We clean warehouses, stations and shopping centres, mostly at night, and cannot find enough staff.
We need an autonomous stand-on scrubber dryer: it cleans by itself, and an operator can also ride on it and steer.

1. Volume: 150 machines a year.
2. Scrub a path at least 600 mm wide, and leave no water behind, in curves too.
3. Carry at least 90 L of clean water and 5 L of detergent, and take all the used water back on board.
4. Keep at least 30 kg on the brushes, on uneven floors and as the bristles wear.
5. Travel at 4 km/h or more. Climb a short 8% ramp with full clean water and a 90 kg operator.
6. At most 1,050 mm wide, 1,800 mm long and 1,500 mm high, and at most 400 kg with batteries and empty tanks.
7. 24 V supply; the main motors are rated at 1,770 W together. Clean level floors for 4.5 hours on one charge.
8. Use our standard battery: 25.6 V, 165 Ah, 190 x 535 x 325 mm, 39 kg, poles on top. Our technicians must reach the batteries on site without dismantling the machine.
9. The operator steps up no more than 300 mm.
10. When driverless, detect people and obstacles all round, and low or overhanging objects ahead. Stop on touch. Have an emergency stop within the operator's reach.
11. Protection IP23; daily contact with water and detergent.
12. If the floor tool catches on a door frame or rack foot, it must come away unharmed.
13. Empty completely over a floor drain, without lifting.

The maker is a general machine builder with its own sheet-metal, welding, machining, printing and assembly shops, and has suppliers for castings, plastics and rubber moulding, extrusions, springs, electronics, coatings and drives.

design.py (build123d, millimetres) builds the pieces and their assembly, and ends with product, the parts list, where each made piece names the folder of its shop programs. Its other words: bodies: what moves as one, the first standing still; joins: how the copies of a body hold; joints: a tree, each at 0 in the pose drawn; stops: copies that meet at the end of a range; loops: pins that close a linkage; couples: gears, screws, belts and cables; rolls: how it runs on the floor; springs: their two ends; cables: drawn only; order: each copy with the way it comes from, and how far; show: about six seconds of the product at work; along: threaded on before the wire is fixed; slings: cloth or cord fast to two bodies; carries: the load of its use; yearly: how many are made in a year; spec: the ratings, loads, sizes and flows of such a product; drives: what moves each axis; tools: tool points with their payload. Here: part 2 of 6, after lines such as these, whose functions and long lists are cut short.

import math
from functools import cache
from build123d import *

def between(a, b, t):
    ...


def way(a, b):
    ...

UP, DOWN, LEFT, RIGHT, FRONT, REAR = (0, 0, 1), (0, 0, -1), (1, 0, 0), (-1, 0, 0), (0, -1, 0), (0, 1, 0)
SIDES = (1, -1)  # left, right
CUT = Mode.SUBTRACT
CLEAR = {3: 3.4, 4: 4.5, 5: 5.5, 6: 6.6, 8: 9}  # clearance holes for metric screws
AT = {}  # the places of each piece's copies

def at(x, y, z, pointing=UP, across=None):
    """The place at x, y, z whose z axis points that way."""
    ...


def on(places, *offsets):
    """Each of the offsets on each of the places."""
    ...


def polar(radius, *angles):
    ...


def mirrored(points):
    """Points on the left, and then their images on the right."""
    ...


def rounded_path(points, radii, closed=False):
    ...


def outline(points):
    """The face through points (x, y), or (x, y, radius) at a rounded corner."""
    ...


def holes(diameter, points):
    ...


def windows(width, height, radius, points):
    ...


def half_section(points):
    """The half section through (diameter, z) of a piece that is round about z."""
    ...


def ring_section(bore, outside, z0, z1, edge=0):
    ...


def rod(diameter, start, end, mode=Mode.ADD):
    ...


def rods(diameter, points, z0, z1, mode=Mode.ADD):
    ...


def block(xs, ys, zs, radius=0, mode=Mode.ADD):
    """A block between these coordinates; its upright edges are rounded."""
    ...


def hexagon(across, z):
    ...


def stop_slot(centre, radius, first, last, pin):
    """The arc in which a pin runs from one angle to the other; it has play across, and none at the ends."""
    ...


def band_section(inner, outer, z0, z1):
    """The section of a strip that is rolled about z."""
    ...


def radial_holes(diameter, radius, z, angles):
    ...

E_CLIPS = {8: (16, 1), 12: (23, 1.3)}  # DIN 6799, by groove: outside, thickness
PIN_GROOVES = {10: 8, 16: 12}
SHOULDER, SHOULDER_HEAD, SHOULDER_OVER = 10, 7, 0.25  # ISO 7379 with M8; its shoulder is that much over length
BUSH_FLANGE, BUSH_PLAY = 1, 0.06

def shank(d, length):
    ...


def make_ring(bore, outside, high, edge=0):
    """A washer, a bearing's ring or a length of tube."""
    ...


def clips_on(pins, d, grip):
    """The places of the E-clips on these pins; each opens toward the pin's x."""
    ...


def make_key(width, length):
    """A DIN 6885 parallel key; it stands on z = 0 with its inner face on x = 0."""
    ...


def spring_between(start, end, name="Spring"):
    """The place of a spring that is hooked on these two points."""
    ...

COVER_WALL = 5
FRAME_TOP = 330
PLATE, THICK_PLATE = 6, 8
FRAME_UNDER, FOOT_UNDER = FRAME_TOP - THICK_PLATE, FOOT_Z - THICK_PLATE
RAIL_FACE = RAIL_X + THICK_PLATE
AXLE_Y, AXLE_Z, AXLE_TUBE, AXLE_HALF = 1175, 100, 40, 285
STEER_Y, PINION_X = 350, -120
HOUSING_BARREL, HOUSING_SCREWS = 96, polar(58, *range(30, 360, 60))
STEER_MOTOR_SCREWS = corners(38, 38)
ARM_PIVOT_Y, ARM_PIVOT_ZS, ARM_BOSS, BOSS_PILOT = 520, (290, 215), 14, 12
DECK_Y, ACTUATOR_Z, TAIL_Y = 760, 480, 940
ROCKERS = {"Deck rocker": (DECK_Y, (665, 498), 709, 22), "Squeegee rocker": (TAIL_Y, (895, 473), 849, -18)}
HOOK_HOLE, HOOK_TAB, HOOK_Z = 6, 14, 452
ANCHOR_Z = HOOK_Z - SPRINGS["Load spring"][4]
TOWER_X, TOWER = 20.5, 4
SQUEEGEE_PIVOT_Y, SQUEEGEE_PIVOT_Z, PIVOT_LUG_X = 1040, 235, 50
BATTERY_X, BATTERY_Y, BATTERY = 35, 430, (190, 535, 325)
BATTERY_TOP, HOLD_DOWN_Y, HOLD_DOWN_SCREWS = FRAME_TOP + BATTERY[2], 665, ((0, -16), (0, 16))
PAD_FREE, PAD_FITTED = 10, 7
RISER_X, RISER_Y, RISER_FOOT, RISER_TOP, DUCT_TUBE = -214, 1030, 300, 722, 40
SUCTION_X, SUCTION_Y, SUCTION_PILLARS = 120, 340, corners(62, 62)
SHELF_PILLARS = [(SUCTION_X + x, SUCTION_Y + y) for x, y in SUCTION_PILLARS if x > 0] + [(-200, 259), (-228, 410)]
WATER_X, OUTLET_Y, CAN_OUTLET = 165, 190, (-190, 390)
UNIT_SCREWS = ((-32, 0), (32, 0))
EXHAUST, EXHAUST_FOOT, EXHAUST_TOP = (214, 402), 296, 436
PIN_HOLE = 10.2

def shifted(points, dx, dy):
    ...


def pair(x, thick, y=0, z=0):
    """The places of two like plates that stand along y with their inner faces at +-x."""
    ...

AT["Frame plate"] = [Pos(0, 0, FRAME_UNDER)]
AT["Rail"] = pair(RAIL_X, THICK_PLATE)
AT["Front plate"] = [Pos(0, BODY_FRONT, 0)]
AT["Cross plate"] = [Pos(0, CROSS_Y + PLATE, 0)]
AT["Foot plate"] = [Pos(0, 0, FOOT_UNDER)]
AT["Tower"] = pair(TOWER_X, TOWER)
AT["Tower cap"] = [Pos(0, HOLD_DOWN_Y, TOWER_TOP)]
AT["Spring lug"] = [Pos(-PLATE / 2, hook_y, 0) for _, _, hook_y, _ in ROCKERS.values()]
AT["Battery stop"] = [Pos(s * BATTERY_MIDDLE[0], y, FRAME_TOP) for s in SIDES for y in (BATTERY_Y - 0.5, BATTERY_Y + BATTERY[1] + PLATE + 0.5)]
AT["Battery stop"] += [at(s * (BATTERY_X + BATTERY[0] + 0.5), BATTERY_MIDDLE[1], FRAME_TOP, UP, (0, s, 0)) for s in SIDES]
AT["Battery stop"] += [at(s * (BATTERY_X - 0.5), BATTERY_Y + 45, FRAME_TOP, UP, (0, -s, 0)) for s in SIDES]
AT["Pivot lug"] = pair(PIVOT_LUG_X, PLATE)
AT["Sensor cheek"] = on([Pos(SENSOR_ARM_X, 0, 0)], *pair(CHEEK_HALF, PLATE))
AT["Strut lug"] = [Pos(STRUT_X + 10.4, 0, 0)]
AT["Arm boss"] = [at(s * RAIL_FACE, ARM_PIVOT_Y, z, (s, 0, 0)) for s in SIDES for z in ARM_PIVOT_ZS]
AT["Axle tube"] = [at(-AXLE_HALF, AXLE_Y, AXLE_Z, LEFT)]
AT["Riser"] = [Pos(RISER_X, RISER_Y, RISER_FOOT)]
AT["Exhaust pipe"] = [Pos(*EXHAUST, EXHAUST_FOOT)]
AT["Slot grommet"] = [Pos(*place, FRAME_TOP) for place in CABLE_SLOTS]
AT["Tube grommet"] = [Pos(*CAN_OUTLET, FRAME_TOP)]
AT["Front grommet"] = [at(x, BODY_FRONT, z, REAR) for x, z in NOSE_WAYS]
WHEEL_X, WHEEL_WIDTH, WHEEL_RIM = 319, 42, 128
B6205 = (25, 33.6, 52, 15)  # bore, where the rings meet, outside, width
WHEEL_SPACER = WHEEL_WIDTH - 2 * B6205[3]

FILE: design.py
@cache
def make_stub_axle():
    collar, journal, end = AXLE_HALF - WHEEL_X, B6205[0] - 0.01, WHEEL_WIDTH - 0.5
    outside = [(28, collar - 45), (29.6, collar - 44), (29.6, collar), (38, collar), (38, collar + 10), (32, collar + 13), (32, 0), (journal, 0), (journal, end - 1), (journal - 2, end)]
    with BuildPart() as axle:
        revolve(half_section([(0, collar - 45), *outside, (8, end), (8, end - 20), (0, end - 20)]), Axis.Z)
    return axle.part


@cache
def make_wheel_spacer():
    with BuildPart() as spacer:
        revolve(ring_section(B6205[0] + 0.3, 32, 0, WHEEL_SPACER, 0.3), Axis.Z)
    return spacer.part


@cache
def make_wheel_centre():
    bore, width, w = B6205[2] - 0.08, B6205[3], WHEEL_WIDTH  # the bearings are pressed in
    face = [(62, w), (64, w - 9), (76, w - 9), (78, w - 2), (84, w - 2), (86, w - 9), (98, w - 9), (100, w - 2), (106, w - 2), (108, w - 9), (119, w - 9), (121, w)]
    with BuildPart() as centre:
        revolve(half_section([(bore, 0), (bore, width), (46, width), (46, w - width), (bore, w - width), (bore, w), *face, (WHEEL_RIM, w), (WHEEL_RIM, 0), (121, 0), (119, 22), (64, 22), (62, 0)]), Axis.Z)
    return centre.part


@cache
def make_rear_tyre():
    with BuildPart() as tyre:
        revolve(half_section([(WHEEL_RIM, 0), (2 * AXLE_Z, 0, 6), (2 * AXLE_Z, WHEEL_WIDTH, 6), (WHEEL_RIM, WHEEL_WIDTH)]), Axis.Z)
    return tyre.part


AT["Stub axle"] = AT["Wheel centre"] = AT["Rear tyre"] = [at(s * WHEEL_X, AXLE_Y, AXLE_Z, (s, 0, 0)) for s in SIDES]
AT["Wheel bearing inner"] = AT["Wheel bearing outer"] = on(AT["Stub axle"], Pos(), Pos(0, 0, WHEEL_WIDTH - B6205[3]))
AT["Wheel spacer"] = on(AT["Stub axle"], Pos(0, 0, B6205[3]))
AT["Wheel washer"] = on(AT["Stub axle"], Pos(0, 0, WHEEL_WIDTH))
AT["Wheel bolt"] = on(AT["Wheel washer"], Pos(0, 0, 3))

# ---------------------------------------------------------------- steering and traction
DRIVE_RADIUS, DRIVE_WIDTH = 125, 80
B6208 = (40, 55, 80, 18)
HOUSING_FOOT, HOUSING_FLANGE, HOUSING_TOP, STEER_BEARING_ZS = 310, 136, 402, (315, 380)
CIRCLIP_GROOVE, CIRCLIP_THICK = 83.5, 2.5  # DIN 472, 80
MODULE, GEAR_TEETH, PINION_TEETH, BACKLASH = 2, 100, 20, 0.2
FORK, FORK_BEND, FORK_Z, FORK_X, FORK_HALF = 12, 26, 264, -75, 60
GEAR_Z, GEAR_WIDTH, KINGPIN_PILOT, KINGPIN_BORE, KINGPIN_TOP = FORK_Z + FORK, 16, 50, 22, 412
KINGPIN_Z = GEAR_Z + GEAR_WIDTH
CABLE_CHANNEL, CABLE_GUARD, FORK_TIP = 12, 1.5, 55  # the motor's cable lies in a slot of the fork, on a plate that shields it from the tyre
FORK_SCREWS, MOTOR_WHEEL_SCREWS = polar(36, *range(30, 360, 60)), polar(44, *range(0, 360, 60))
PINION_Z, PINION_WIDTH, PINION_TOP, STEER_SHAFT, STEER_KEY = GEAR_Z - 1, 18, 308, 14, 5
KEY_OUT = {5: 2, 6: 2.5}  # DIN 6885: how far a key stands out of its shaft; the hub's keyway is 0.3 deeper


def make_steering_housing():
    bore, groove = B6208[2] - 0.02, STEER_BEARING_ZS[0]  # N7
    seat = STEER_BEARING_ZS[1] + B6208[3]
    outside = [(HOUSING_FLANGE - 2, HOUSING_FOOT), (HOUSING_FLANGE, HOUSING_FOOT + 1), (HOUSING_FLANGE, FRAME_UNDER), (HOUSING_BARREL, FRAME_UNDER), (HOUSING_BARREL, HOUSING_TOP - 1), (HOUSING_BARREL - 2, HOUSING_TOP)]
    inside = [(72, HOUSING_TOP), (72, seat), (bore, seat), (bore, groove), (CIRCLIP_GROOVE, groove), (CIRCLIP_GROOVE, groove - 2.65), (bore, groove - 2.65), (bore, HOUSING_FOOT + 0.6), (bore + 1.2, HOUSING_FOOT)]
    with BuildPart() as housing:
        revolve(half_section(outside + inside), Axis.Z)
        rods(8, HOUSING_SCREWS, HOUSING_FOOT, FRAME_UNDER, CUT)
    return housing.part


def make_circlip():
    with BuildPart() as clip:
        revolve(ring_section(73, CIRCLIP_GROOVE, 0, CIRCLIP_THICK), Axis.Z, 335)
    return clip.part


def make_kingpin():
    journal, thread, pilot = B6208[0] - 0.01, STEER_BEARING_ZS[1] + B6208[3], KINGPIN_PILOT - 0.04
    foot = [(KINGPIN_BORE + 10, KINGPIN_Z - 10), (pilot - 2, KINGPIN_Z - 10), (pilot, KINGPIN_Z - 9), (pilot, KINGPIN_Z), (92, KINGPIN_Z), (92, KINGPIN_Z + 12), (50, KINGPIN_Z + 12), (50, STEER_BEARING_ZS[0])]
    stem = [(journal, STEER_BEARING_ZS[0]), (journal, thread - 3), (37.6, thread - 3), (37.6, thread), (40, thread), (40, KINGPIN_TOP - 1.2), (37.6, KINGPIN_TOP)]
    with BuildPart() as kingpin:
        revolve(half_section([*foot, *stem, (KINGPIN_BORE + 2, KINGPIN_TOP), (KINGPIN_BORE, KINGPIN_TOP - 1), (KINGPIN_BORE, KINGPIN_Z - 2)]), Axis.Z)
        rods(8, FORK_SCREWS, KINGPIN_Z, KINGPIN_Z + 12, CUT)
    return kingpin.part


def make_kingpin_spacer():
    with BuildPart() as spacer:
        revolve(ring_section(B6208[0] + 0.3, 49, 0, STEER_BEARING_ZS[1] - STEER_BEARING_ZS[0] - B6208[3], 0.3), Axis.Z)
    return spacer.part


def make_kingpin_nut():
    with BuildPart() as nut:
        revolve(half_section([(40, 0), (50, 0), (58, 2.3), (58, 8), (52, 11), (40, 11)]), Axis.Z)
        with PolarLocations(29, 4):
            Box(5, 6, 22, mode=CUT)
    return nut.part


def gear_outline(teeth):
    """Involute teeth of 20 degrees; one points along x."""
    pitch, pressure = MODULE * teeth / 2, math.radians(20)
    base, root, tip = pitch * math.cos(pressure), pitch - 1.25 * MODULE, pitch + MODULE
    involute = lambda angle: math.tan(angle) - angle
    half = lambda r: math.degrees((math.pi * MODULE / 2 - BACKLASH) / (2 * pitch) + involute(pressure) - involute(math.acos(min(base / r, 1))))
    radii, edges = (max(root, base), pitch, tip), []
    for k in range(teeth):
        flank = lambda tooth, side, rs: [polar(r, 360 * tooth / teeth + side * half(r))[0] for r in rs]
        up, down = flank(k, -1, radii), flank(k, 1, radii[::-1])
        gap = [down[-1], *(flank(k, 1, [root]) + flank(k + 1, -1, [root]) if base > root else []), *flank(k + 1, -1, radii[:1])]
        edges += [Edge.make_three_point_arc(*up), Edge.make_line(up[-1], down[0]), Edge.make_three_point_arc(*down)]
        edges += [Edge.make_line(a, b) for a, b in zip(gap, gap[1:])]
    return Face(Wire(edges))


def make_steering_gear():
    with BuildPart() as gear:
        with BuildSketch():
            add(gear_outline(GEAR_TEETH))
            holes(KINGPIN_PILOT, [(0, 0)])
            holes(CLEAR[8], FORK_SCREWS)
        extrude(amount=GEAR_WIDTH)
    return gear.part


def keyed_bore(d, key, z0, z1):
    rod(d, (0, 0, z0), (0, 0, z1), CUT)
    block((0, d / 2 + KEY_OUT[key] + 0.3), (-key / 2, key / 2), (z0, z1), mode=CUT)


def keyed_shaft(d, key, length, z0, z1, thread):
    """A motor's output shaft from its end z0 to its shoulder z1, with its keyway and its tapped end."""
    revolve(half_section([(thread, z0), (d - 1, z0), (d - 0.02, z0 + 0.5), (d - 0.02, z1), (0, z1), (0, z0 + 2.5 * thread), (thread, z0 + 2.5 * thread)]), Axis.Z)
    add(key_place(d, key, length, z0, z1) * make_key(key, length), mode=CUT)


def key_place(d, key, length, z0, z1):
    return Pos(d / 2 + KEY_OUT[key] - key, 0, (z0 + z1 - length) / 2)


def make_steering_pinion():
    with BuildPart() as pinion:
        extrude(gear_outline(PINION_TEETH), PINION_WIDTH)
        rod(30, (0, 0, PINION_WIDTH), (0, 0, PINION_TOP - PINION_Z))
        keyed_bore(STEER_SHAFT, STEER_KEY, 0, PINION_TOP - PINION_Z)
    return pinion.part


def make_steering_motor():
    with BuildPart() as motor:
        block((-46, 46), (-46, 46), (0, 8), 8)
        rod(50, (0, 0, -5), (0, 0, 0))
        revolve(half_section([(0, 8), (88, 8), (88, 78, 8), (0, 78)]), Axis.Z)
        rod(64, (-10, -26, 52), (-112, -26, 52))
        rod(52, (-112, -26, 52), (-126, -26, 52))  # encoder
        rod(16, (-90, -26, 70), (-90, 16, 70))  # socket
        rods(CLEAR[6], STEER_MOTOR_SCREWS, 0, 8, CUT)
        rods(12, STEER_MOTOR_SCREWS, 8, 90, CUT)
        rod(18.1, (0, 0, -5), (0, 0, 50), CUT)
    return motor.part


def make_steering_shaft():
    with BuildPart() as shaft:
        keyed_shaft(STEER_SHAFT, STEER_KEY, 25, PINION_Z + 1, PINION_TOP, 5)
        rod(18, (0, 0, PINION_TOP), (0, 0, FRAME_TOP + 49.9))
    return shaft.part


def make_fork():
    top, back, foot = FORK_Z + FORK, FORK_X - FORK, DRIVE_RADIUS - 62
    with BuildPart() as fork:
        with BuildSketch(Plane.XZ):
            add(outline([(FORK_TIP, top), (back, top, FORK_BEND + FORK), (back, foot), (FORK_X, foot), (FORK_X, FORK_Z, FORK_BEND), (FORK_TIP, FORK_Z)]))
        extrude(amount=FORK_HALF, both=True)
        fillet(fork.faces().sort_by(Axis.Z)[0].edges().filter_by(Axis.X), 35)
        fillet(fork.faces().sort_by(Axis.X)[-1].edges().filter_by(Axis.Z), 25)
        rods(KINGPIN_PILOT, [(0, 0)], FORK_Z, top, CUT)
        block((0, FORK_TIP + 1), (-CABLE_CHANNEL / 2, CABLE_CHANNEL / 2), (FORK_Z, top), mode=CUT)
        rods(CLEAR[8], FORK_SCREWS, FORK_Z, top, CUT)
        for d, (y, z) in [(50.3, (0, 0))] + [(CLEAR[8], p) for p in MOTOR_WHEEL_SCREWS]:
            rod(d, (back, y, DRIVE_RADIUS + z), (FORK_X, y, DRIVE_RADIUS + z), CUT)
    return fork.part


def make_cable_guard():
    with BuildPart() as guard:
        with BuildSketch():
            add(outline([(-44, -46, 25), (FORK_TIP, -46, 25), (FORK_TIP, 46, 25), (-44, 46, 25)]))
            holes(CLEAR[8], FORK_SCREWS)
        extrude(amount=CABLE_GUARD)
    return guard.part


def make_traction_motor():
    """Flange, gearbox drum, motor and brake of the motor wheel."""
    drum = DRIVE_WIDTH / 2 + 0.2
    body = [(0, FORK_X - 8), (49, FORK_X - 8), (50, FORK_X - 7), (50, FORK_X), (116, FORK_X), (116, -46), (150, -46), (150, -drum), (140, -drum), (140, drum), (150, drum), (150, 48), (110, 54), (110, 138, 4), (90, 138), (90, 160, 6), (0, 160)]
    with BuildPart() as motor:
        revolve(half_section(body), Axis.Z)
        block((-24, 24), (40, 72), (76, 124), 5)  # terminal box
        rod(18, (0, 72, 100), (0, 82, 100))
        rod(8, (0, -40, 150), (0, -85, 150))  # the brake's hand release, for pushing the machine
        rod(14, (0, -75, 150), (0, -95, 150))
        rods(8, MOTOR_WHEEL_SCREWS, FORK_X, FORK_X + 18, CUT)
    return motor.part


def make_traction_wheel():
    half, tread = DRIVE_WIDTH / 2, 2 * DRIVE_RADIUS
    side = lambda s: [(140.1, s * half), (162, s * half), (166, s * (half - 8)), (186, s * (half - 8)), (190, s * half), (tread, s * half, 12)]
    with BuildPart() as wheel:
        revolve(half_section(side(-1) + side(1)[::-1]), Axis.Z)
    return wheel.part


STEER = Pos(0, STEER_Y, 0)
PINION = Pos(PINION_X, STEER_Y, 0) * Rot(0, 0, 180 / PINION_TEETH)
AT["Steering housing"] = AT["Kingpin"] = AT["Fork"] = [STEER]
AT["Housing screw"] = [STEER * Pos(*p, FRAME_TOP) for p in HOUSING_SCREWS]
AT["Steering bearing inner"] = AT["Steering bearing outer"] = [STEER * Pos(0, 0, z) for z in STEER_BEARING_ZS]
AT["Kingpin spacer"] = [STEER * Pos(0, 0, STEER_BEARING_ZS[0] + B6208[3])]
AT["Circlip"] = [STEER * Pos(0, 0, STEER_BEARING_ZS[0] - CIRCLIP_THICK - 0.05)]
AT["Kingpin nut"] = [STEER * Pos(0, 0, STEER_BEARING_ZS[1] + B6208[3])]
AT["Steering gear"] = [STEER * Pos(0, 0, GEAR_Z)]
AT["Cable guard"] = [STEER * Pos(0, 0, FORK_Z - CABLE_GUARD)]
AT["Fork screw"] = [STEER * at(*p, FORK_Z - CABLE_GUARD, DOWN) for p in FORK_SCREWS]
AT["Traction motor"] = AT["Traction wheel"] = [at(0, STEER_Y, DRIVE_RADIUS, LEFT)]
AT["Motor wheel screw"] = [at(FORK_X - FORK, STEER_Y + y, DRIVE_RADIUS + z, RIGHT) for y, z in MOTOR_WHEEL_SCREWS]
AT["Steering motor"] = [Pos(PINION_X, STEER_Y, FRAME_TOP)]
AT["Steering motor screw"] = on(AT["Steering motor"], *(Pos(*p, 8) for p in STEER_MOTOR_SCREWS))
AT["Steering shaft"] = [PINION]
AT["Steering key"] = [PINION * key_place(STEER_SHAFT, STEER_KEY, 25, PINION_Z + 1, PINION_TOP)]
AT["Steering pinion"] = [PINION * Pos(0, 0, PINION_Z)]
AT["Pinion washer"] = [PINION * at(0, 0, PINION_Z, DOWN)]
AT["Pinion screw"] = on(AT["Pinion washer"], Pos(0, 0, 2))

# ---------------------------------------------------------------- brush deck
BRUSH, BRISTLE_TOP, BRUSH_TOP, LEDGE_Z = 355, 62, 92, 80
BRUSH_CENTRES = ((165, 70), (-165, -70))  # from the middle of the deck; staggered, so that the two paths make 685
MOTOR_TURNS = (-25, 180)  # the left motor lies inward, clear of the rail
DECK_X, DECK_Z, DECK_PLATE, COVER_RADIUS, DECK_WAIST = 36, 117, 5, 178, 190
DECK_TOP = DECK_Z + DECK_PLATE
RIM_THICK, RIM_DEPTH, RIM_ARC = 3, 18, 290
DECK_SKEW = math.degrees(math.atan2(*BRUSH_CENTRES[0][::-1]))
BRUSH_SHAFT, BRUSH_KEY, HUB_TOP, HUB_SPIGOT = 20, 6, 113, 60
BRUSH_MOTOR_SCREWS, STAR_SCREWS = polar(68, 45, 135, 225, 315), polar(21, 60, 180, 300)
STAR, STAR_TAPPED, LUG_RADIUS, LUG_HALF, BAYONET_TURN = 4, 12, 48, 9, 38
LEDGE_PLAY, CATCH = 0.8, 0.5  # pushed up to the hub, the brush passes its catches with 0.3 to spare; it then hangs behind them
FEED_RADIUS, FEED_ANGLE = 100, 215  # where the water enters each brush
GUARD_ROLLER = (-400, 36)
POST_Y, DECK_PIVOT_ZS, DECK_ARM, DECK_PIN_Z = 745, (225, 150), 8, 150
# The deck's actuator runs from 280 to 380, and stands at 330 when new brushes touch the floor.
# DECK_LIFT of its stroke raises the deck; the rest follows the brushes' wear and stretches the load spring.
DECK_LIFT, DECK_PRESS = 50, 50
ARM_X = RAIL_FACE + ARM_BOSS
POST_X = ARM_X + 10 + SHOULDER_OVER
ARM_LENGTH = math.hypot(POST_Y - ARM_PIVOT_Y, ARM_PIVOT_ZS[0] - DECK_PIVOT_ZS[0])
ARM_WAY = way((0, ARM_PIVOT_Y, ARM_PIVOT_ZS[0]), (0, POST_Y, DECK_PIVOT_ZS[0]))
FORK_GAP, LUG = 16, 5  # half the room between the lugs that take an actuator's rod
# Lead screw actuators: length from eye to eye when shut, stroke, length of the case's tube, length of the rod.
ACTUATORS = {"Actuator": (280, 100, 215, 200), "Squeegee actuator": (235, 25, 190, 160)}
ACTUATOR_NUT, ACTUATOR_SOCKET = (24, 12), (12, 24, -12)
ROCKER_BOSS, ROCKER_HALF = 22, TOWER_X - BUSH_FLANGE - 0.5
ROLLER, ROLLER_HIGH, ROLLER_BOSS, ROLLER_BOSS_HIGH = 80, 29.8, 54, 28
DECK = Pos(DECK_X, DECK_Y, 0)
MOTOR_SEATS = [Pos(*centre, 0) * Rot(0, 0, turn) for centre, turn in zip(BRUSH_CENTRES, MOTOR_TURNS)]
BRUSH_PLACES = on([DECK], *MOTOR_SEATS)
FEED_POINT, FEED_NUT = polar(FEED_RADIUS, FEED_ANGLE)[0], (10, 16, 5)


def make_deck_plate():
    with BuildPart() as plate:
        with BuildSketch():
            with Locations(*BRUSH_CENTRES):
                Circle(COVER_RADIUS)
            Rectangle(2 * COVER_RADIUS, DECK_WAIST, rotation=DECK_SKEW)
            SlotCenterPoint(between(GUARD_ROLLER, BRUSH_CENTRES[1], 0.5), GUARD_ROLLER, ROLLER_BOSS + 14)
            holes(50.3, BRUSH_CENTRES)
            with Locations(*MOTOR_SEATS):
                holes(CLEAR[8], BRUSH_MOTOR_SCREWS)
                holes(10.5, [FEED_POINT])
            holes(BOSS_PILOT + 0.2, [GUARD_ROLLER])
        extrude(amount=DECK_PLATE)
    return plate.part


@cache
def make_deck_rim():
    with BuildPart() as rim:
        revolve(band_section(COVER_RADIUS - RIM_THICK, COVER_RADIUS, 0, RIM_DEPTH), Axis.Z, RIM_ARC)
    return rim.part


@cache
def make_deck_post():
    with BuildPart() as post:
        with BuildSketch(Plane.YZ):
            add(outline([(-24, DECK_TOP), (24, DECK_TOP), (16, DECK_PIVOT_ZS[0] + 16, 14), (-16, DECK_PIVOT_ZS[0] + 16, 14)]))
            holes(8.2, [(0, z) for z in DECK_PIVOT_ZS])
        extrude(amount=PLATE)
    return post.part


@cache
def make_deck_lug():
    with BuildPart() as lug:
        with BuildSketch(Plane.YZ):
            add(outline([(-35, DECK_TOP), (35, DECK_TOP), (12, DECK_PIN_Z + 15, 14), (-12, DECK_PIN_Z + 15, 14)]))
            holes(PIN_HOLE, [(0, DECK_PIN_Z)])
        extrude(amount=LUG)
    return lug.part


@cache
def make_deck_arm():
    with BuildPart() as arm:
        with BuildSketch():
            SlotCenterPoint((ARM_LENGTH / 2, 0), (0, 0), 30)
            holes(SHOULDER + 2, [(0, 0), (ARM_LENGTH, 0)])
        extrude(amount=DECK_ARM)
    return arm.part


@cache
def make_brush_motor():
    with BuildPart() as motor:
        revolve(half_section([(0, DECK_Z + 1), (50, DECK_Z + 1), (50, DECK_TOP), (176, DECK_TOP), (176, 158, 5), (124, 162), (120, 206, 10), (0, 206)]), Axis.Z)
        rod(100, (0, -30, 180), (0, -215, 180))
        rod(86, (0, -215, 180), (0, -230, 180))
        rod(16, (-40, -195, 195), (-60, -195, 195))  # socket
        rod(26.1, (0, 0, DECK_Z), (0, 0, 190), CUT)
        rods(8, BRUSH_MOTOR_SCREWS, DECK_TOP, DECK_TOP + 18, CUT)
    return motor.part


@cache
def make_brush_shaft():
    with BuildPart() as shaft:
        keyed_shaft(BRUSH_SHAFT, BRUSH_KEY, 25, LEDGE_Z + 1, HUB_TOP, 8)
        rod(26, (0, 0, HUB_TOP), (0, 0, 189.9))
    return shaft.part


@cache
def make_brush_hub():
    flange = [(HUB_SPIGOT, BRUSH_TOP), (108, BRUSH_TOP), (108, BRUSH_TOP + 5), (106, BRUSH_TOP + 6), (44, BRUSH_TOP + 6), (44, HUB_TOP - 1), (42, HUB_TOP)]
    with BuildPart() as hub:
        revolve(half_section([(0, LEDGE_Z), (HUB_SPIGOT - 2, LEDGE_Z), (HUB_SPIGOT, LEDGE_Z + 1), *flange, (0, HUB_TOP)]), Axis.Z)
        keyed_bore(BRUSH_SHAFT, BRUSH_KEY, LEDGE_Z, HUB_TOP)
        rods(5, STAR_SCREWS, LEDGE_Z, LEDGE_Z + STAR_TAPPED, CUT)
    return hub.part


@cache
def make_brush_star():
    with BuildPart() as star:
        with BuildSketch():
            Circle(HUB_SPIGOT / 2 - 1)
            with PolarLocations(LUG_RADIUS / 2, 3):
                RectangleRounded(LUG_RADIUS, 2 * LUG_HALF, 3)
            holes(CLEAR[8], [(0, 0)])
            holes(CLEAR[5], STAR_SCREWS)
        extrude(amount=STAR)
    return star.part


@cache
def make_brush():
    """Block and bristles. The star's lugs drop through three slots, twist over a catch under the ledge and drive against three stops."""
    trough = [(2 * FEED_RADIUS + 24, BRUSH_TOP), (2 * FEED_RADIUS + 16, BRUSH_TOP - 10), (2 * FEED_RADIUS - 16, BRUSH_TOP - 10), (2 * FEED_RADIUS - 24, BRUSH_TOP - LEDGE_PLAY)]
    rim = [(250, BRISTLE_TOP), (250, 0), (BRUSH, 0), (BRUSH - 8, BRISTLE_TOP), (BRUSH, BRISTLE_TOP), (BRUSH, BRUSH_TOP, 4)]
    recess = 2 * LUG_RADIUS + 6
    with BuildPart() as brush:
        revolve(half_section([(HUB_SPIGOT + 0.4, BRUSH_TOP - LEDGE_PLAY), (HUB_SPIGOT + 0.4, LEDGE_Z), (recess, LEDGE_Z), (recess, BRISTLE_TOP), *rim, *trough]), Axis.Z)
        rods(14, polar(FEED_RADIUS, *range(0, 360, 60)), BRISTLE_TOP, BRUSH_TOP, CUT)
        with Locations((0, 0, LEDGE_Z)):
            with PolarLocations(LUG_RADIUS / 2 + 1, 3):
                Box(LUG_RADIUS + 2, 2 * LUG_HALF + 2, 2 * (BRUSH_TOP - LEDGE_Z), mode=CUT)
            with PolarLocations(LUG_RADIUS - 1, 3, 60):
                Box(10, 13, 10, align=(Align.CENTER, Align.CENTER, Align.MAX))
            for side in SIDES:
                with PolarLocations(LUG_RADIUS - 3, 3, side * 21):
                    Cone(1, 3, CATCH, align=(Align.CENTER, Align.CENTER, Align.MAX))
    return brush.part


@cache
def make_feed_nipple():
    with BuildPart() as nipple:
        revolve(half_section([(0, -12), (9, -12), (10, -11.5), (10, 0), (8, 0), (8, 18), (9, 18), (7.4, 24), (0, 24)]), Axis.Z)
        extrude(hexagon(14, 0), 6)
        rod(5.5, (0, 0, -12), (0, 0, 24), CUT)
    return nipple.part


def make_actuator(name):
    """The case hangs from its forked eye at the origin; the motor lies beside the tube. Limit switches stop the nut 0.5 short of each end."""
    shut, stroke, tube, length = ACTUATORS[name]
    top = length - shut + 0.5
    with BuildPart() as case:
        rod(26, (-20, 0, 0), (20, 0, 0))
        block((-20, 20), (-13, 13), (-24, 0))
        block((-PLATE / 2 - 0.5, PLATE / 2 + 0.5), (-14, 14), (-24, 14), mode=CUT)
        block((-20, 20), (-20, 60), (-60, -24), 12)
        rod(30, (0, 0, -60), (0, 0, -tube))
        rod(38, (0, 40, -60), (0, 40, -128))
        rod(12, (*ACTUATOR_SOCKET[:2], -24), ACTUATOR_SOCKET)
        rod(10.05, (-20, 0, 0), (20, 0, 0), CUT)
        rod(20.1, (0, 0, top), (0, 0, -tube), CUT)
        rod(ACTUATOR_NUT[0] + 0.1, (0, 0, top), (0, 0, top - stroke - ACTUATOR_NUT[1] - 1), CUT)
    return case.part


def rocker_of(name):
    """Its pivot is the origin."""
    eye_y, (y, z), hook_y, _ = ROCKERS[name]
    eye, hook = (eye_y - y, ACTUATOR_Z - z), (hook_y - y, HOOK_Z + HOOK_HOLE / 2 - z)
    knee = (hook[0], hook[1] + 26)
    with BuildPart() as rocker:
        with BuildSketch(Plane.YZ):
            Circle(ROCKER_BOSS / 2 + 6)
            for start, end, width in (((0, 0), eye, 24), ((0, 0), knee, 22), (knee, hook, HOOK_TAB)):
                SlotCenterPoint(between(start, end, 0.5), end, width)
            holes(ROCKER_BOSS + 0.2, [(0, 0)])
            holes(PIN_HOLE, [eye])
            holes(HOOK_HOLE, [hook])
        extrude(amount=PLATE)
    return rocker.part


def make_deck_rocker():
    return rocker_of("Deck rocker")


def make_squeegee_rocker():
    return rocker_of("Squeegee rocker")


@cache
def make_rocker_boss():
    with BuildPart() as boss:
        revolve(ring_section(SHOULDER + 2, ROCKER_BOSS, 0, 2 * ROCKER_HALF, 0.4), Axis.Z)
    return boss.part


def make_actuator_rod(name):
    half, length = FORK_GAP - 0.3, ACTUATORS[name][3]
    with BuildPart() as push_rod:
        rod(24, (-half, 0, 0), (half, 0, 0))
        rod(20, (0, 0, 0), (0, 0, length))
        rod(ACTUATOR_NUT[0], (0, 0, length - ACTUATOR_NUT[1]), (0, 0, length))
        rod(10.05, (-half, 0, 0), (half, 0, 0), CUT)
    return push_rod.part


@cache
def make_roller_boss():
    with BuildPart() as boss:
        revolve(half_section([(0, -4), (BOSS_PILOT - 1, -4), (BOSS_PILOT, -3.5), (BOSS_PILOT, 0), (ROLLER_BOSS, 0), (ROLLER_BOSS, ROLLER_BOSS_HIGH - 3), (ROLLER_BOSS - 6, ROLLER_BOSS_HIGH), (8, ROLLER_BOSS_HIGH), (8, ROLLER_BOSS_HIGH - 17), (0, ROLLER_BOSS_HIGH - 17)]), Axis.Z)
    return boss.part


def make_tip_boss():
    return make_roller_boss()


def roller_of(diameter):
    with BuildPart() as roller:
        revolve(half_section([(SHOULDER + 0.1, 0), (diameter - 4, 0), (diameter, 2), (diameter, ROLLER_HIGH - 2), (diameter - 4, ROLLER_HIGH), (SHOULDER + 0.1, ROLLER_HIGH)]), Axis.Z)
    return roller.part


@cache
def make_guard_roller():
    return roller_of(ROLLER)


UPPER_GRIP, LOWER_GRIP = 2 * (TOWER_X + TOWER) + 0.5, 2 * (FORK_GAP + LUG) + 0.5
AT["Deck plate"] = [DECK * Pos(0, 0, DECK_Z)]
AT["Deck rim"] = [DECK * Pos(*centre, DECK_Z - RIM_DEPTH) * Rot(0, 0, DECK_SKEW - RIM_ARC / 2 + turn) for centre, turn in zip(BRUSH_CENTRES, (0, 180))]
AT["Deck post"] = pair(POST_X, PLATE, POST_Y)
AT["Deck lug"] = pair(FORK_GAP, LUG, DECK_Y)
AT["Deck arm"] = [at(s * (ARM_X + BUSH_FLANGE + 0.1), ARM_PIVOT_Y, z, (s, 0, 0), ARM_WAY) for s in SIDES for z in ARM_PIVOT_ZS]
AT["Arm bush"] = on(AT["Deck arm"], at(0, 0, 0, DOWN), at(ARM_LENGTH, 0, 0, DOWN))
AT["Arm screw"] = [at(s * POST_X, ARM_PIVOT_Y, z, (s, 0, 0)) for s in SIDES for z in ARM_PIVOT_ZS]
AT["Post screw"] = [at(s * ARM_X, POST_Y, z, (-s, 0, 0)) for s in SIDES for z in DECK_PIVOT_ZS]
AT["Post nut"] = [at(s * (POST_X + PLATE), POST_Y, z, (s, 0, 0)) for s in SIDES for z in DECK_PIVOT_ZS]
AT["Brush motor"] = AT["Brush shaft"] = AT["Brush hub"] = BRUSH_PLACES
AT["Brush motor screw"] = on(BRUSH_PLACES, *(at(*p, DECK_Z, DOWN) for p in BRUSH_MOTOR_SCREWS))
AT["Brush key"] = on(BRUSH_PLACES, key_place(BRUSH_SHAFT, BRUSH_KEY, 25, LEDGE_Z + 1, HUB_TOP))
AT["Brush star"] = on(BRUSH_PLACES, Pos(0, 0, LEDGE_Z - STAR))
AT["Star screw"] = on(AT["Brush star"], *(at(*p, 0, DOWN) for p in STAR_SCREWS))
AT["Hub screw"] = on(AT["Brush star"], at(0, 0, 0, DOWN))
AT["Brush"] = [place * Rot(0, 0, s * BAYONET_TURN) for s, place in zip(SIDES, BRUSH_PLACES)]
AT["Feed nipple"] = on(BRUSH_PLACES, Pos(*FEED_POINT, DECK_TOP))
AT["Nipple nut"] = on(BRUSH_PLACES, at(*FEED_POINT, DECK_Z, DOWN))

# ---------------------------------------------------------------- squeegee
# Its pieces are sized as they lie on the floor; RAISED turns them up about the arm's pivot.
SQUEEGEE_RAISE, SQUEEGEE_HALF = 8.5, 450
SQUEEGEE_SWING = 12  # any further, and its tips would meet the rear wheels
SQUEEGEE_PRESS = 7  # of stroke after the blades touch; the load spring then makes their 85 N up to 140
PIVOT = Pos(0, SQUEEGEE_PIVOT_Y, SQUEEGEE_PIVOT_Z)
RAISED = PIVOT * Rot(SQUEEGEE_RAISE, 0, 0) * PIVOT.inverse()
SQUEEGEE_WALL, WALL_Z, WALL_TOP, BLADE_SCREW_Z, BLADE, STRAP = 5, 26, 50, 38, 4, 2
SQUEEGEE_TOP = WALL_TOP + THICK_PLATE
REAR_ARC, FRONT_ARC = (611, 845), (175, 1227)  # centre's y and radius of the faces that take the blades; the channel closes toward the tips
REAR_BLADE_TOP, FRONT_BLADE_TOP, BLADE_SCREWS, BLADE_NOTCHES, NOTCH = 78, 49, 7, 10, (6, 12)
NOZZLE_Y, KNOBS, TIP_ROLLER = 1429, ((110, 1421), (-110, 1421)), (415, 1272)
CASTOR, CASTOR_X, CASTOR_Y = 50, 186, 1342
CASTOR_Z = CASTOR / 2 + 3  # the blades lean over before the castors bear
CASTOR_SETTING = (-2, 8)  # each castor is set in a slot, for the blades' lean and wear
SWING_Y, CARRIER, SWING_BOSS, SWING_BOSS_HIGH, SWING_PIN = 1240, 6, 32, 60, 16
SWING_STOP, STOP_PIN, STOP_PIN_HIGH = 70, 14, 24
# The knobs draw the squeegee up against four jack screws in the carrier, which set the blades' tilt by 5 degrees each way.
JACK_GAP, JACK_LENGTH, JACKS = 3, 20, mirrored([(142, 1404), (142, 1430)])
CARRIER_Z, CARRIER_REAR = SQUEEGEE_TOP + JACK_GAP, 1438
CARRIER_TOP = CARRIER_Z + CARRIER
HEAD_Z = CARRIER_TOP + 7
PIVOT_TUBE, PIVOT_HALF = 32, PIVOT_LUG_X - BUSH_FLANGE - 0.3
SOFT_BUSH = 26  # the arm rides on resilient bushes, so that the squeegee rolls 2 degrees each way to follow the floor
HEAD_ANCHOR, CARRIER_ANCHOR, ANCHOR_HIGH = (62, 1236), (62, 1342), 29


def half_angle(arc, half=SQUEEGEE_HALF):
    return math.degrees(math.asin(half / arc[1]))


def spread(count, first, last):
    return [first + (last - first) * k / (count - 1) for k in range(count)]


REAR_ANGLE, FRONT_ANGLE = half_angle(REAR_ARC, SQUEEGEE_HALF - 3), half_angle(FRONT_ARC, SQUEEGEE_HALF - 14)
# Rolled strips: inner radius, thickness, lower edge, upper edge, half angle, hole.
SQUEEGEE_STRIPS = {
    "Rear wall": (REAR_ARC[1] - SQUEEGEE_WALL, SQUEEGEE_WALL, WALL_Z, WALL_TOP, REAR_ANGLE, 5),
    "Rear blade": (REAR_ARC[1], BLADE, 0, REAR_BLADE_TOP, REAR_ANGLE, CLEAR[5]),
    "Rear strap": (REAR_ARC[1] + BLADE, STRAP, WALL_Z, SQUEEGEE_TOP, REAR_ANGLE, CLEAR[5]),
    "Front wall": (FRONT_ARC[1], SQUEEGEE_WALL, WALL_Z, WALL_TOP, FRONT_ANGLE, 5),
    "Front blade": (FRONT_ARC[1] - BLADE, BLADE, 0, FRONT_BLADE_TOP, FRONT_ANGLE, CLEAR[5]),
    "Front strap": (FRONT_ARC[1] - BLADE - STRAP, STRAP, WALL_Z, FRONT_BLADE_TOP, FRONT_ANGLE, CLEAR[5]),
}


def screw_angles(half):
    return spread(BLADE_SCREWS, 1.6, 2 * half - 1.6)


def notch_angles(half):
    return spread(BLADE_NOTCHES, 5, 2 * half - 5)


def squeegee_strip(name):
    radius, thick, low, high, half, hole = SQUEEGEE_STRIPS[name]
    with BuildPart() as strip:
        revolve(band_section(radius, radius + thick, low, high), Axis.Z, 2 * half)
        radial_holes(hole, radius, BLADE_SCREW_Z, screw_angles(half))
        for angle in notch_angles(half) if name == "Front blade" else ():  # these let the water in
            with PolarLocations(radius, 1, angle):
                Box(3 * thick, NOTCH[0], 2 * NOTCH[1], mode=CUT)
    return strip.part


def make_rear_wall():
    return squeegee_strip("Rear wall")


def make_rear_blade():
    return squeegee_strip("Rear blade")


def make_rear_strap():
    return squeegee_strip("Rear strap")


def make_front_wall():
    return squeegee_strip("Front wall")

def make_front_blade():
    return squeegee_strip("Front blade")


def make_front_strap():
    return squeegee_strip("Front strap")


def make_squeegee_top():
    ends = lambda arc, half: shifted(polar(arc[1], 90 - half, 90, 90 + half), 0, arc[0])
    rear, front = ends(REAR_ARC, REAR_ANGLE), ends(FRONT_ARC, FRONT_ANGLE)
    with BuildPart() as top:
        with BuildSketch():
            with BuildLine():
                ThreePointArc(*rear)
                ThreePointArc(*front)
                Line(rear[0], front[0])
                Line(rear[2], front[2])
            make_face()
            x, y = TIP_ROLLER
            for s in SIDES:
                add(outline([(s * (x - 33), y - 33, 31), (s * (x + 32), y - 33, 31), (s * (x + 28), y + 55), (s * (x - 40), y + 82)]))
            holes(DUCT_TUBE, [(0, NOZZLE_Y)])
            holes(8, KNOBS)
            holes(BOSS_PILOT + 0.2, mirrored([TIP_ROLLER]))
        extrude(amount=THICK_PLATE)
    return top.part


@cache
def make_castor_arm():
    y, z = CASTOR_Y, CASTOR_Z
    with BuildPart() as arm:
        with BuildSketch(Plane.YZ):
            add(outline([(y - 14, z - 14, 13), (y + 14, z - 14, 13), (y + 24, SQUEEGEE_TOP, 4), (y + 80, SQUEEGEE_TOP), (y + 80, SQUEEGEE_TOP + 16, 8), (y - 6, SQUEEGEE_TOP + 20, 20)]))
            SlotCenterPoint((y, z + sum(CASTOR_SETTING) / 2), (y, z + CASTOR_SETTING[1]), 8.2, mode=CUT)
        extrude(amount=PLATE)
    return arm.part


@cache
def make_castor():
    return roller_of(CASTOR)


def make_squeegee_carrier():
    """The knobs sit in slots that are open to the rear, so that a squeegee which snags pulls off."""
    with BuildPart() as carrier:
        with BuildSketch():
            add(outline(mirrored([(28, SWING_Y - 26, 20), (88, 1335, 60), (154, 1394, 12), (154, CARRIER_REAR, 6), (78, CARRIER_REAR, 12), (48, 1372, 20)])))
            holes(CLEAR[8], [(0, SWING_Y)])
            for x, y in KNOBS:
                SlotCenterPoint((x, CARRIER_REAR), (x, y), CLEAR[8], mode=CUT)
            holes(6, mirrored([CARRIER_ANCHOR]) + JACKS)
            stop_slot((0, SWING_Y), SWING_STOP, 90 - SQUEEGEE_SWING, 90 + SQUEEGEE_SWING, STOP_PIN)
        extrude(amount=CARRIER)
    return carrier.part


@cache
def make_jack_screw():
    with BuildPart() as screw:
        revolve(half_section([*shank(6, JACK_LENGTH), (0, 0)]), Axis.Z)
        extrude(hexagon(3, -3.5), 3.5, mode=CUT)
    return screw.part


SWING_GRIP = HEAD_Z + SWING_BOSS_HIGH + BUSH_FLANGE + 0.3 - CARRIER_TOP


def make_swing_pin():
    collar, shaft, groove = HEAD_Z - BUSH_FLANGE - CARRIER_TOP, SWING_PIN - 0.02, PIN_GROOVES[SWING_PIN]
    far = SWING_GRIP + E_CLIPS[groove][1] + 0.05
    stem = [(shaft, collar), (shaft, SWING_GRIP), (groove, SWING_GRIP), (groove, far), (shaft, far), (shaft, far + 2.2), (shaft - 1.6, far + 3)]
    with BuildPart() as pin:
        revolve(half_section([(8, 0), (30, 0), (30, collar - 0.5), (29, collar), *stem, (0, far + 3), (0, 16), (8, 16)]), Axis.Z)
    return pin.part


@cache
def make_squeegee_arm():
    y, z, top = SQUEEGEE_PIVOT_Y, SQUEEGEE_PIVOT_Z, HEAD_Z + PLATE
    upper = [(TAIL_Y - 15, z + 15, 14), (y + 20, z + 30, 26), (y + 48, 184, 20), (1215, 160, 40), (SWING_Y + 24, 125, 8), (SWING_Y + 24, top)]
    with BuildPart() as arm:
        with BuildSketch(Plane.YZ):
            add(outline([*upper, (SWING_Y - 24, top), (1206, 138, 12), (y + 12, 148, 25), (y - 26, z - 24, 15), (TAIL_Y - 15, z - 15, 14)]))
            holes(PIVOT_TUBE + 0.2, [(y, z)])
            holes(PIN_HOLE, [(TAIL_Y, z)])
        extrude(amount=LUG)
    return arm.part


def make_swing_head():
    x, y = HEAD_ANCHOR
    with BuildPart() as head:
        with BuildSketch():
            add(outline(mirrored([(30, SWING_Y - 28, 20), (x + 12, y - 12, 8), (x + 12, y + 12, 8), (36, SWING_Y + 26, 10), (20, SWING_Y + SWING_STOP + 18, 16)])))
            holes(SWING_BOSS + 0.2, [(0, SWING_Y)])
            holes(STOP_PIN + 0.2, [(0, SWING_Y + SWING_STOP)])
            holes(6, mirrored([HEAD_ANCHOR]))
        extrude(amount=PLATE)
    return head.part


def make_swing_boss():
    with BuildPart() as boss:
        revolve(ring_section(SWING_PIN + 2, SWING_BOSS, 0, SWING_BOSS_HIGH, 0.4), Axis.Z)
    return boss.part


def make_swing_stop():
    with BuildPart() as stop:
        revolve(half_section([(0, 0), (STOP_PIN, 0), (STOP_PIN, STOP_PIN_HIGH), (0, STOP_PIN_HIGH)]), Axis.Z)
    return stop.part


def make_pivot_tube():
    with BuildPart() as tube:
        revolve(ring_section(SOFT_BUSH, PIVOT_TUBE, 0, 2 * PIVOT_HALF, 0.4), Axis.Z)
    return tube.part


@cache
def make_spring_anchor():
    with BuildPart() as anchor:
        revolve(half_section([*shank(6, 6), (6, ANCHOR_HIGH + 11), (10, ANCHOR_HIGH + 11), (10, ANCHOR_HIGH + 13), (0, ANCHOR_HIGH + 13)]), Axis.Z)
        extrude(hexagon(10, 0), 5)
    return anchor.part


@cache
def make_knob():
    with BuildPart() as knob:
        revolve(half_section([*shank(8, 18), (18, 0), (16, 22), (44, 24), (44, 36, 4), (0, 36)]), Axis.Z)
        rods(12, polar(24, *range(0, 360, 60)), 20, 36, CUT)
    return knob.part


ELBOW_HIGH, SQUEEGEE_ELBOW_HIGH, ELBOW_REACH, HOSE, HOSE_BORE = 30, 72, 44, 48, 38


def hose_elbow(wall, high):
    """Its spigot snaps through a wall of this thickness, and its outlet points forward."""
    sweep(Face(Wire.make_circle(23), [Wire.make_circle(17)]), rounded_path([(0, 0, 0), (0, 0, high), (0, -ELBOW_REACH, high)], (0, 25, 0)))
    revolve(half_section([(34, 0), (DUCT_TUBE - 0.1, 0), (DUCT_TUBE - 0.1, -wall - 0.2), (DUCT_TUBE + 1, -wall - 0.6), (DUCT_TUBE - 2, -wall - 6), (34, -wall - 6)]), Axis.Z)
    add(at(0, -ELBOW_REACH, high, FRONT) * make_ring(34, DUCT_TUBE, 22))


def make_squeegee_elbow():
    with BuildPart() as elbow:
        hose_elbow(THICK_PLATE, SQUEEGEE_ELBOW_HIGH)
    return elbow.part


def make_lid_elbow():
    loop = [(17, 14), (24, 16), (14, 62, 22), (-50, 68, 40), (-90, 62), (-90, 59), (-50, 64, 36), (10, 58, 18)]
    with BuildPart() as elbow:
        hose_elbow(COVER_WALL, ELBOW_HIGH)
        extrude(Plane.YZ * outline(loop), 11, both=True)  # the lid is lifted by this
    return elbow.part


@cache
def make_hose_cuff():
    """It is stretched over a spigot from z = 0, and takes the hose from the other end."""
    with BuildPart() as cuff:
        revolve(half_section([(DUCT_TUBE, 0), (48, 0), (50, 16), (55, 20), (55, 44, 2), (HOSE, 44), (HOSE, 24), (HOSE_BORE, 24), (HOSE_BORE, 2)]), Axis.Z)
    return cuff.part


def raised(*places):
    return on([RAISED], *places)


def raised_point(x, y, z):
    return tuple((RAISED * Pos(x, y, z)).position)


def strip_place(arc, half):
    return Pos(0, arc[0], 0) * Rot(0, 0, 90 - half)


def blade_screws(arc, half, side):
    seats = [Rot(0, 0, angle) * at(arc[1] + side * (BLADE + STRAP), 0, BLADE_SCREW_Z, (side, 0, 0)) for angle in screw_angles(half)]
    return on(raised(strip_place(arc, half)), *seats)


TAIL_PIN = raised_point(0, TAIL_Y, SQUEEGEE_PIVOT_Z)
TAIL_UP = way(TAIL_PIN, (0, TAIL_Y, ACTUATOR_Z))
# The squeegee's actuator is 260 long at its outer limit switch, which is the raised position. The blades touch at 245 and work at 238;
# at the inner switch, 235, the rocker has used 10 of its 14 of float, so that no overrun can load the squeegee solidly.
RAISED_LENGTH = math.dist(TAIL_PIN, (0, TAIL_Y, ACTUATOR_Z))
SQUEEGEE_STROKE = RAISED_LENGTH - (ACTUATOR_Z - SQUEEGEE_PIVOT_Z)
PIVOT_GRIP = 2 * (PIVOT_LUG_X + PLATE) + 0.5
LOAD_SPRINGS = [((0, hook_y, ANCHOR_Z), (0, hook_y, HOOK_Z)) for _, _, hook_y, _ in ROCKERS.values()]
CENTRING_SPRINGS = [(raised_point(s * HEAD_ANCHOR[0], HEAD_ANCHOR[1], CARRIER_TOP + ANCHOR_HIGH), raised_point(s * CARRIER_ANCHOR[0], CARRIER_ANCHOR[1], CARRIER_TOP + ANCHOR_HIGH)) for s in SIDES]
AT["Rear wall"] = AT["Rear blade"] = AT["Rear strap"] = raised(strip_place(REAR_ARC, REAR_ANGLE))
AT["Front wall"] = AT["Front blade"] = AT["Front strap"] = raised(strip_place(FRONT_ARC, FRONT_ANGLE))
AT["Rear blade screw"] = blade_screws(REAR_ARC, REAR_ANGLE, 1)
AT["Front blade screw"] = blade_screws(FRONT_ARC, FRONT_ANGLE, -1)
AT["Squeegee top"] = raised(Pos(0, 0, WALL_TOP))
AT["Castor arm"] = raised(*pair(CASTOR_X, PLATE))
AT["Castor"] = raised(*(at(s * (CASTOR_X + PLATE + 0.2), CASTOR_Y, CASTOR_Z, (s, 0, 0)) for s in SIDES))
AT["Castor screw"] = on(AT["Castor"], Pos(0, 0, 30 + SHOULDER_OVER - 0.2))
AT["Castor nut"] = raised(*(at(s * CASTOR_X, CASTOR_Y, CASTOR_Z, (-s, 0, 0)) for s in SIDES))
AT["Roller boss"] = [DECK * Pos(*GUARD_ROLLER, DECK_TOP)]
AT["Tip boss"] = raised(*(Pos(*p, SQUEEGEE_TOP) for p in mirrored([TIP_ROLLER])))
AT["Guard roller"] = on(AT["Roller boss"] + AT["Tip boss"], Pos(0, 0, ROLLER_BOSS_HIGH + 0.2))
AT["Roller screw"] = on(AT["Roller boss"] + AT["Tip boss"], Pos(0, 0, ROLLER_BOSS_HIGH + 30 + SHOULDER_OVER))
AT["Roller cap"] = on(AT["Roller screw"], Pos(0, 0, 1))
AT["Squeegee carrier"] = raised(Pos(0, 0, CARRIER_Z))
AT["Jack screw"] = raised(*(Pos(*p, SQUEEGEE_TOP + JACK_LENGTH) for p in JACKS))
AT["Jack nut"] = raised(*(Pos(*p, CARRIER_TOP) for p in JACKS))
AT["Knob"] = raised(*(Pos(*p, CARRIER_TOP) for p in KNOBS))
AT["Swing pin"] = raised(Pos(0, SWING_Y, CARRIER_TOP))
AT["Swing pin screw"] = raised(at(0, SWING_Y, CARRIER_Z, DOWN))
AT["Swing clip"] = on(AT["Swing pin"], at(0, 0, SWING_GRIP + 0.02, UP, FRONT))
AT["Squeegee arm"] = raised(*pair(FORK_GAP, LUG))
AT["Swing head"] = raised(Pos(0, 0, HEAD_Z))
AT["Swing boss"] = raised(Pos(0, SWING_Y, HEAD_Z))
AT["Swing bush"] = on(AT["Swing boss"], at(0, 0, 0, DOWN), Pos(0, 0, SWING_BOSS_HIGH))
AT["Swing stop"] = raised(Pos(0, SWING_Y + SWING_STOP, CARRIER_Z - 1))
AT["Pivot tube"] = [PIVOT * at(-PIVOT_HALF, 0, 0, LEFT)]
AT["Pivot bush"] = [PIVOT * at(s * PIVOT_HALF, 0, 0, (s, 0, 0)) for s in SIDES]
AT["Pivot pin"] = [PIVOT * at(PIVOT_LUG_X + PLATE, 0, 0, LEFT, UP)]
AT["Pivot clip"] = clips_on(AT["Pivot pin"], 16, PIVOT_GRIP)
AT["Spring anchor"] = raised(*(Pos(*p, HEAD_Z + PLATE) for p in mirrored([HEAD_ANCHOR])), *(Pos(*p, CARRIER_TOP) for p in mirrored([CARRIER_ANCHOR])))
AT["Spring"] = [spring_between(*ends) for ends in CENTRING_SPRINGS]
AT["Squeegee elbow"] = raised(Pos(0, NOZZLE_Y, SQUEEGEE_TOP) * Rot(0, 0, -42))
AT["Actuator"], AT["Squeegee actuator"] = [Pos(0, DECK_Y, ACTUATOR_Z)], [at(0, TAIL_Y, ACTUATOR_Z, TAIL_UP, RIGHT)]
AT["Actuator rod"], AT["Squeegee actuator rod"] = [Pos(0, DECK_Y, DECK_PIN_Z)], [at(*TAIL_PIN, TAIL_UP)]
AT["Actuator pin"] = [at(TOWER_X + TOWER, y, ACTUATOR_Z, LEFT, DOWN) for y in (DECK_Y, TAIL_Y)]
AT.update({name: [Pos(-PLATE / 2, *pivot)] for name, (_, pivot, _, _) in ROCKERS.items()})
AT["Rocker boss"] = [at(-ROCKER_HALF, *pivot, LEFT) for _, pivot, _, _ in ROCKERS.values()]
AT["Rocker bush"] = on(AT["Rocker boss"], at(0, 0, 0, DOWN), Pos(0, 0, 2 * ROCKER_HALF))
AT["Rocker pin"] = [at(TOWER_X + TOWER, *pivot, LEFT, REAR) for _, pivot, _, _ in ROCKERS.values()]
AT["Rocker clip"] = clips_on(AT["Rocker pin"], 10, UPPER_GRIP)
AT["Load spring"] = [spring_between(*ends, "Load spring") for ends in LOAD_SPRINGS]
AT["Actuator clip"] = clips_on(AT["Actuator pin"], 10, UPPER_GRIP)
AT["Rod pin"] = [at(FORK_GAP + LUG, y, z, LEFT, FRONT) for y, z in ((DECK_Y, DECK_PIN_Z), TAIL_PIN[1:])]
AT["Rod clip"] = clips_on(AT["Rod pin"], 10, LOWER_GRIP)

# ---------------------------------------------------------------- battery well, suction and water
SHELF, SHELF_PILLAR, DUCT_PILLAR = 4, 100, 90
SERVICE_Z = FRAME_TOP + SHELF_PILLAR + SHELF
FOAM_FREE, FOAM_FITTED, FAN, DUCT_FLANGE = 12, 8.5, 145, 6
GASKET = (106, FAN - 9)
# The fan's wet exhaust stays inside a shroud, which opens only into the pipe that leads it out under the frame.
SHROUD_PLAN, SHROUD_WALL, SILENCER = [(35, 255, 20), (205, 255, 20), (205, 378, -2), (240, 378, 10), (240, 426, 10), (35, 426, 20)], 3, 25
RELIEF, RELIEF_BORE = at(0, 40, 30, REAR), 25  # on the duct; it lets air in at 70 mbar, so that a blocked hose cannot crush tank and lid
CAN_X, CAN_Y, CAN_HIGH, CAN_FOOT = (-202, -8), (258, 424), 220, ((-198, -60), (285, 408))
DUCT_MOUTH, DUCT_WAY = (21, 148, 614), (0.41, 0.91, -0.03)
BATTERY_POLES, POLE_HIGH = ((50, 235), (-50, 235)), 22
NUTTED_PILLARS = [(SUCTION_X + x, SUCTION_Y + y) for x, y in SUCTION_PILLARS if x < 0]
WATER_Z = -24  # of the ports, under the frame plate
SPIN_PLUG, LOW_LEVEL, FULL_LEVEL = 25, 30, 262  # the two level switches: their plug, and how far their floats stand above the floors


@cache
def make_battery():
    x, y, high = BATTERY[0] / 2, BATTERY[1] / 2, BATTERY[2]
    with BuildPart() as battery:
        block((-x, x), (-y, y), (0, high), 8)
        for end in (-170, 130):  # grips
            block((-55, 55), (end, end + 40), (high - 25, high), 12, CUT)
        rods(30, BATTERY_POLES, high, high + POLE_HIGH)
    return battery.part


def make_hold_down():
    with BuildPart() as bar:
        with BuildSketch():
            RectangleRounded(300, 60, 12)
            holes(CLEAR[8], HOLD_DOWN_SCREWS)
        extrude(amount=PLATE)
    return bar.part


@cache
def make_battery_pad():
    with BuildPart() as pad:
        block((-50, 50), (-25, 25), (0, PAD_FREE), 4)
    return pad.part


def make_shelf():
    (x0, x1), (y0, y1) = CAN_FOOT
    with BuildPart() as shelf:
        with BuildSketch():
            add(outline([(-240, 294, 6), (-202, 294, 6), (-202, 272, 4), (-208, 262, 4), (-208, 252, 4), (207, 252, 10), (207, 374, 2), (242, 374, 8), (242, 428, 8), (-240, 428, 10)]))
            holes(104, [(SUCTION_X, SUCTION_Y)])
            holes(44, [(4, STEER_Y)])
            holes(DUCT_TUBE + 0.6, [EXHAUST])
            holes(CLEAR[6], SHELF_PILLARS + NUTTED_PILLARS)
            windows(x1 - x0 + 1, y1 - y0 + 1, 10, [((x0 + x1) / 2, (y0 + y1) / 2)])
        extrude(amount=SHELF)
    return shelf.part


def make_detergent_can():
    with BuildPart() as can:
        block(CAN_X, CAN_Y, (0, CAN_HIGH), 24)
        fillet(can.faces().sort_by(Axis.Z)[-1].edges(), 12)
        block(*CAN_FOOT, (-10, 0), 10)
        block((CAN_X[0] + 2, CAN_X[1] - 2), (CAN_Y[0] + 2, CAN_Y[1] - 2), (2, CAN_HIGH - 5), 28, CUT)
        rod(46, (-120, 385, CAN_HIGH), (-120, 385, CAN_HIGH + 16))  # cap
        rod(12, (*CAN_OUTLET, -10), (*CAN_OUTLET, -30))  # coupling
        rod(4, (*CAN_OUTLET, 2), (*CAN_OUTLET, -30), CUT)
    return can.part


def make_suction_motor():
    top = DUCT_PILLAR - 2 * FOAM_FITTED
    with BuildPart() as motor:
        revolve(half_section([(0, -84), (90, -84, 10), (90, 0), (FAN, 0, 4), (FAN, top, 6), (38, top), (38, top - 20), (0, top - 20)]), Axis.Z)
        with Locations((0, 0, 14)):
            with PolarLocations(FAN / 2, 16):  # exhaust slots
                Box(12, 16, 12, mode=CUT)
        rod(16, (0, 30, -60), (0, 47, -60))  # socket
    return motor.part


@cache
def make_suction_gasket():
    with BuildPart() as gasket:
        revolve(ring_section(*GASKET, 0, FOAM_FREE), Axis.Z)
    return gasket.part


def shroud_plan(inset=0):
    """About the axis of the suction motor. A negative radius marks the one hollow corner."""
    inward = ((1, 1), (-1, 1), (-1, 1), (-1, 1), (-1, -1), (1, -1))
    return outline([(x - SUCTION_X + a * inset, y - SUCTION_Y + b * inset, abs(r - inset)) for (x, y, r), (a, b) in zip(SHROUD_PLAN, inward)])


def make_exhaust_shroud():
    with BuildPart() as shroud:
        extrude(shroud_plan(), DUCT_PILLAR)
        extrude(shroud_plan(SHROUD_WALL), DUCT_PILLAR, mode=CUT)
    return shroud.part


def make_suction_duct():
    mouth = Vector(DUCT_MOUTH) - Vector(SUCTION_X, SUCTION_Y, SERVICE_Z + DUCT_PILLAR)
    path = rounded_path([(0, 0, 0), (0, 0, 93), (-76, -88, 93), mouth + Vector(DUCT_WAY) * 52, mouth], (0, 40, 45, 45, 0))
    branch = tuple(RELIEF.position)
    with BuildPart() as duct:
        extrude(shroud_plan(), DUCT_FLANGE)
        rod(RELIEF_BORE + 7, (0, 0, branch[2]), branch)
        rod(34, (0, 0, 0), (0, 0, 50), CUT)
        sweep(Face(Wire.make_circle(DUCT_TUBE / 2), [Wire.make_circle(17)]), path)
        rod(RELIEF_BORE, (0, 0, branch[2]), branch, CUT)
        rods(CLEAR[6], SUCTION_PILLARS, 0, DUCT_FLANGE, CUT)
    return duct.part


def make_relief_valve():
    spigot = RELIEF_BORE - 0.3
    with BuildPart() as valve:
        revolve(half_section([(21, -14), (spigot - 1, -14), (spigot, -13), (spigot, 0), (40, 0), (40, 36, 4), (0, 36), (0, 6), (21, 6)]), Axis.Z)
        with Locations((0, 0, 20)):
            with PolarLocations(20, 8):  # air slots
                Box(6, 6, 16, mode=CUT)
    return valve.part


def barb(start, end, d=9):
    rod(d, (*start, WATER_Z), (*end, WATER_Z))
    rod(d - 3, (*start, WATER_Z), (*end, WATER_Z), CUT)


def unit_foot():
    block((-40, 40), (-10, 10), (-3, 0), 6)
    rods(CLEAR[5], UNIT_SCREWS, -3, 0, CUT)
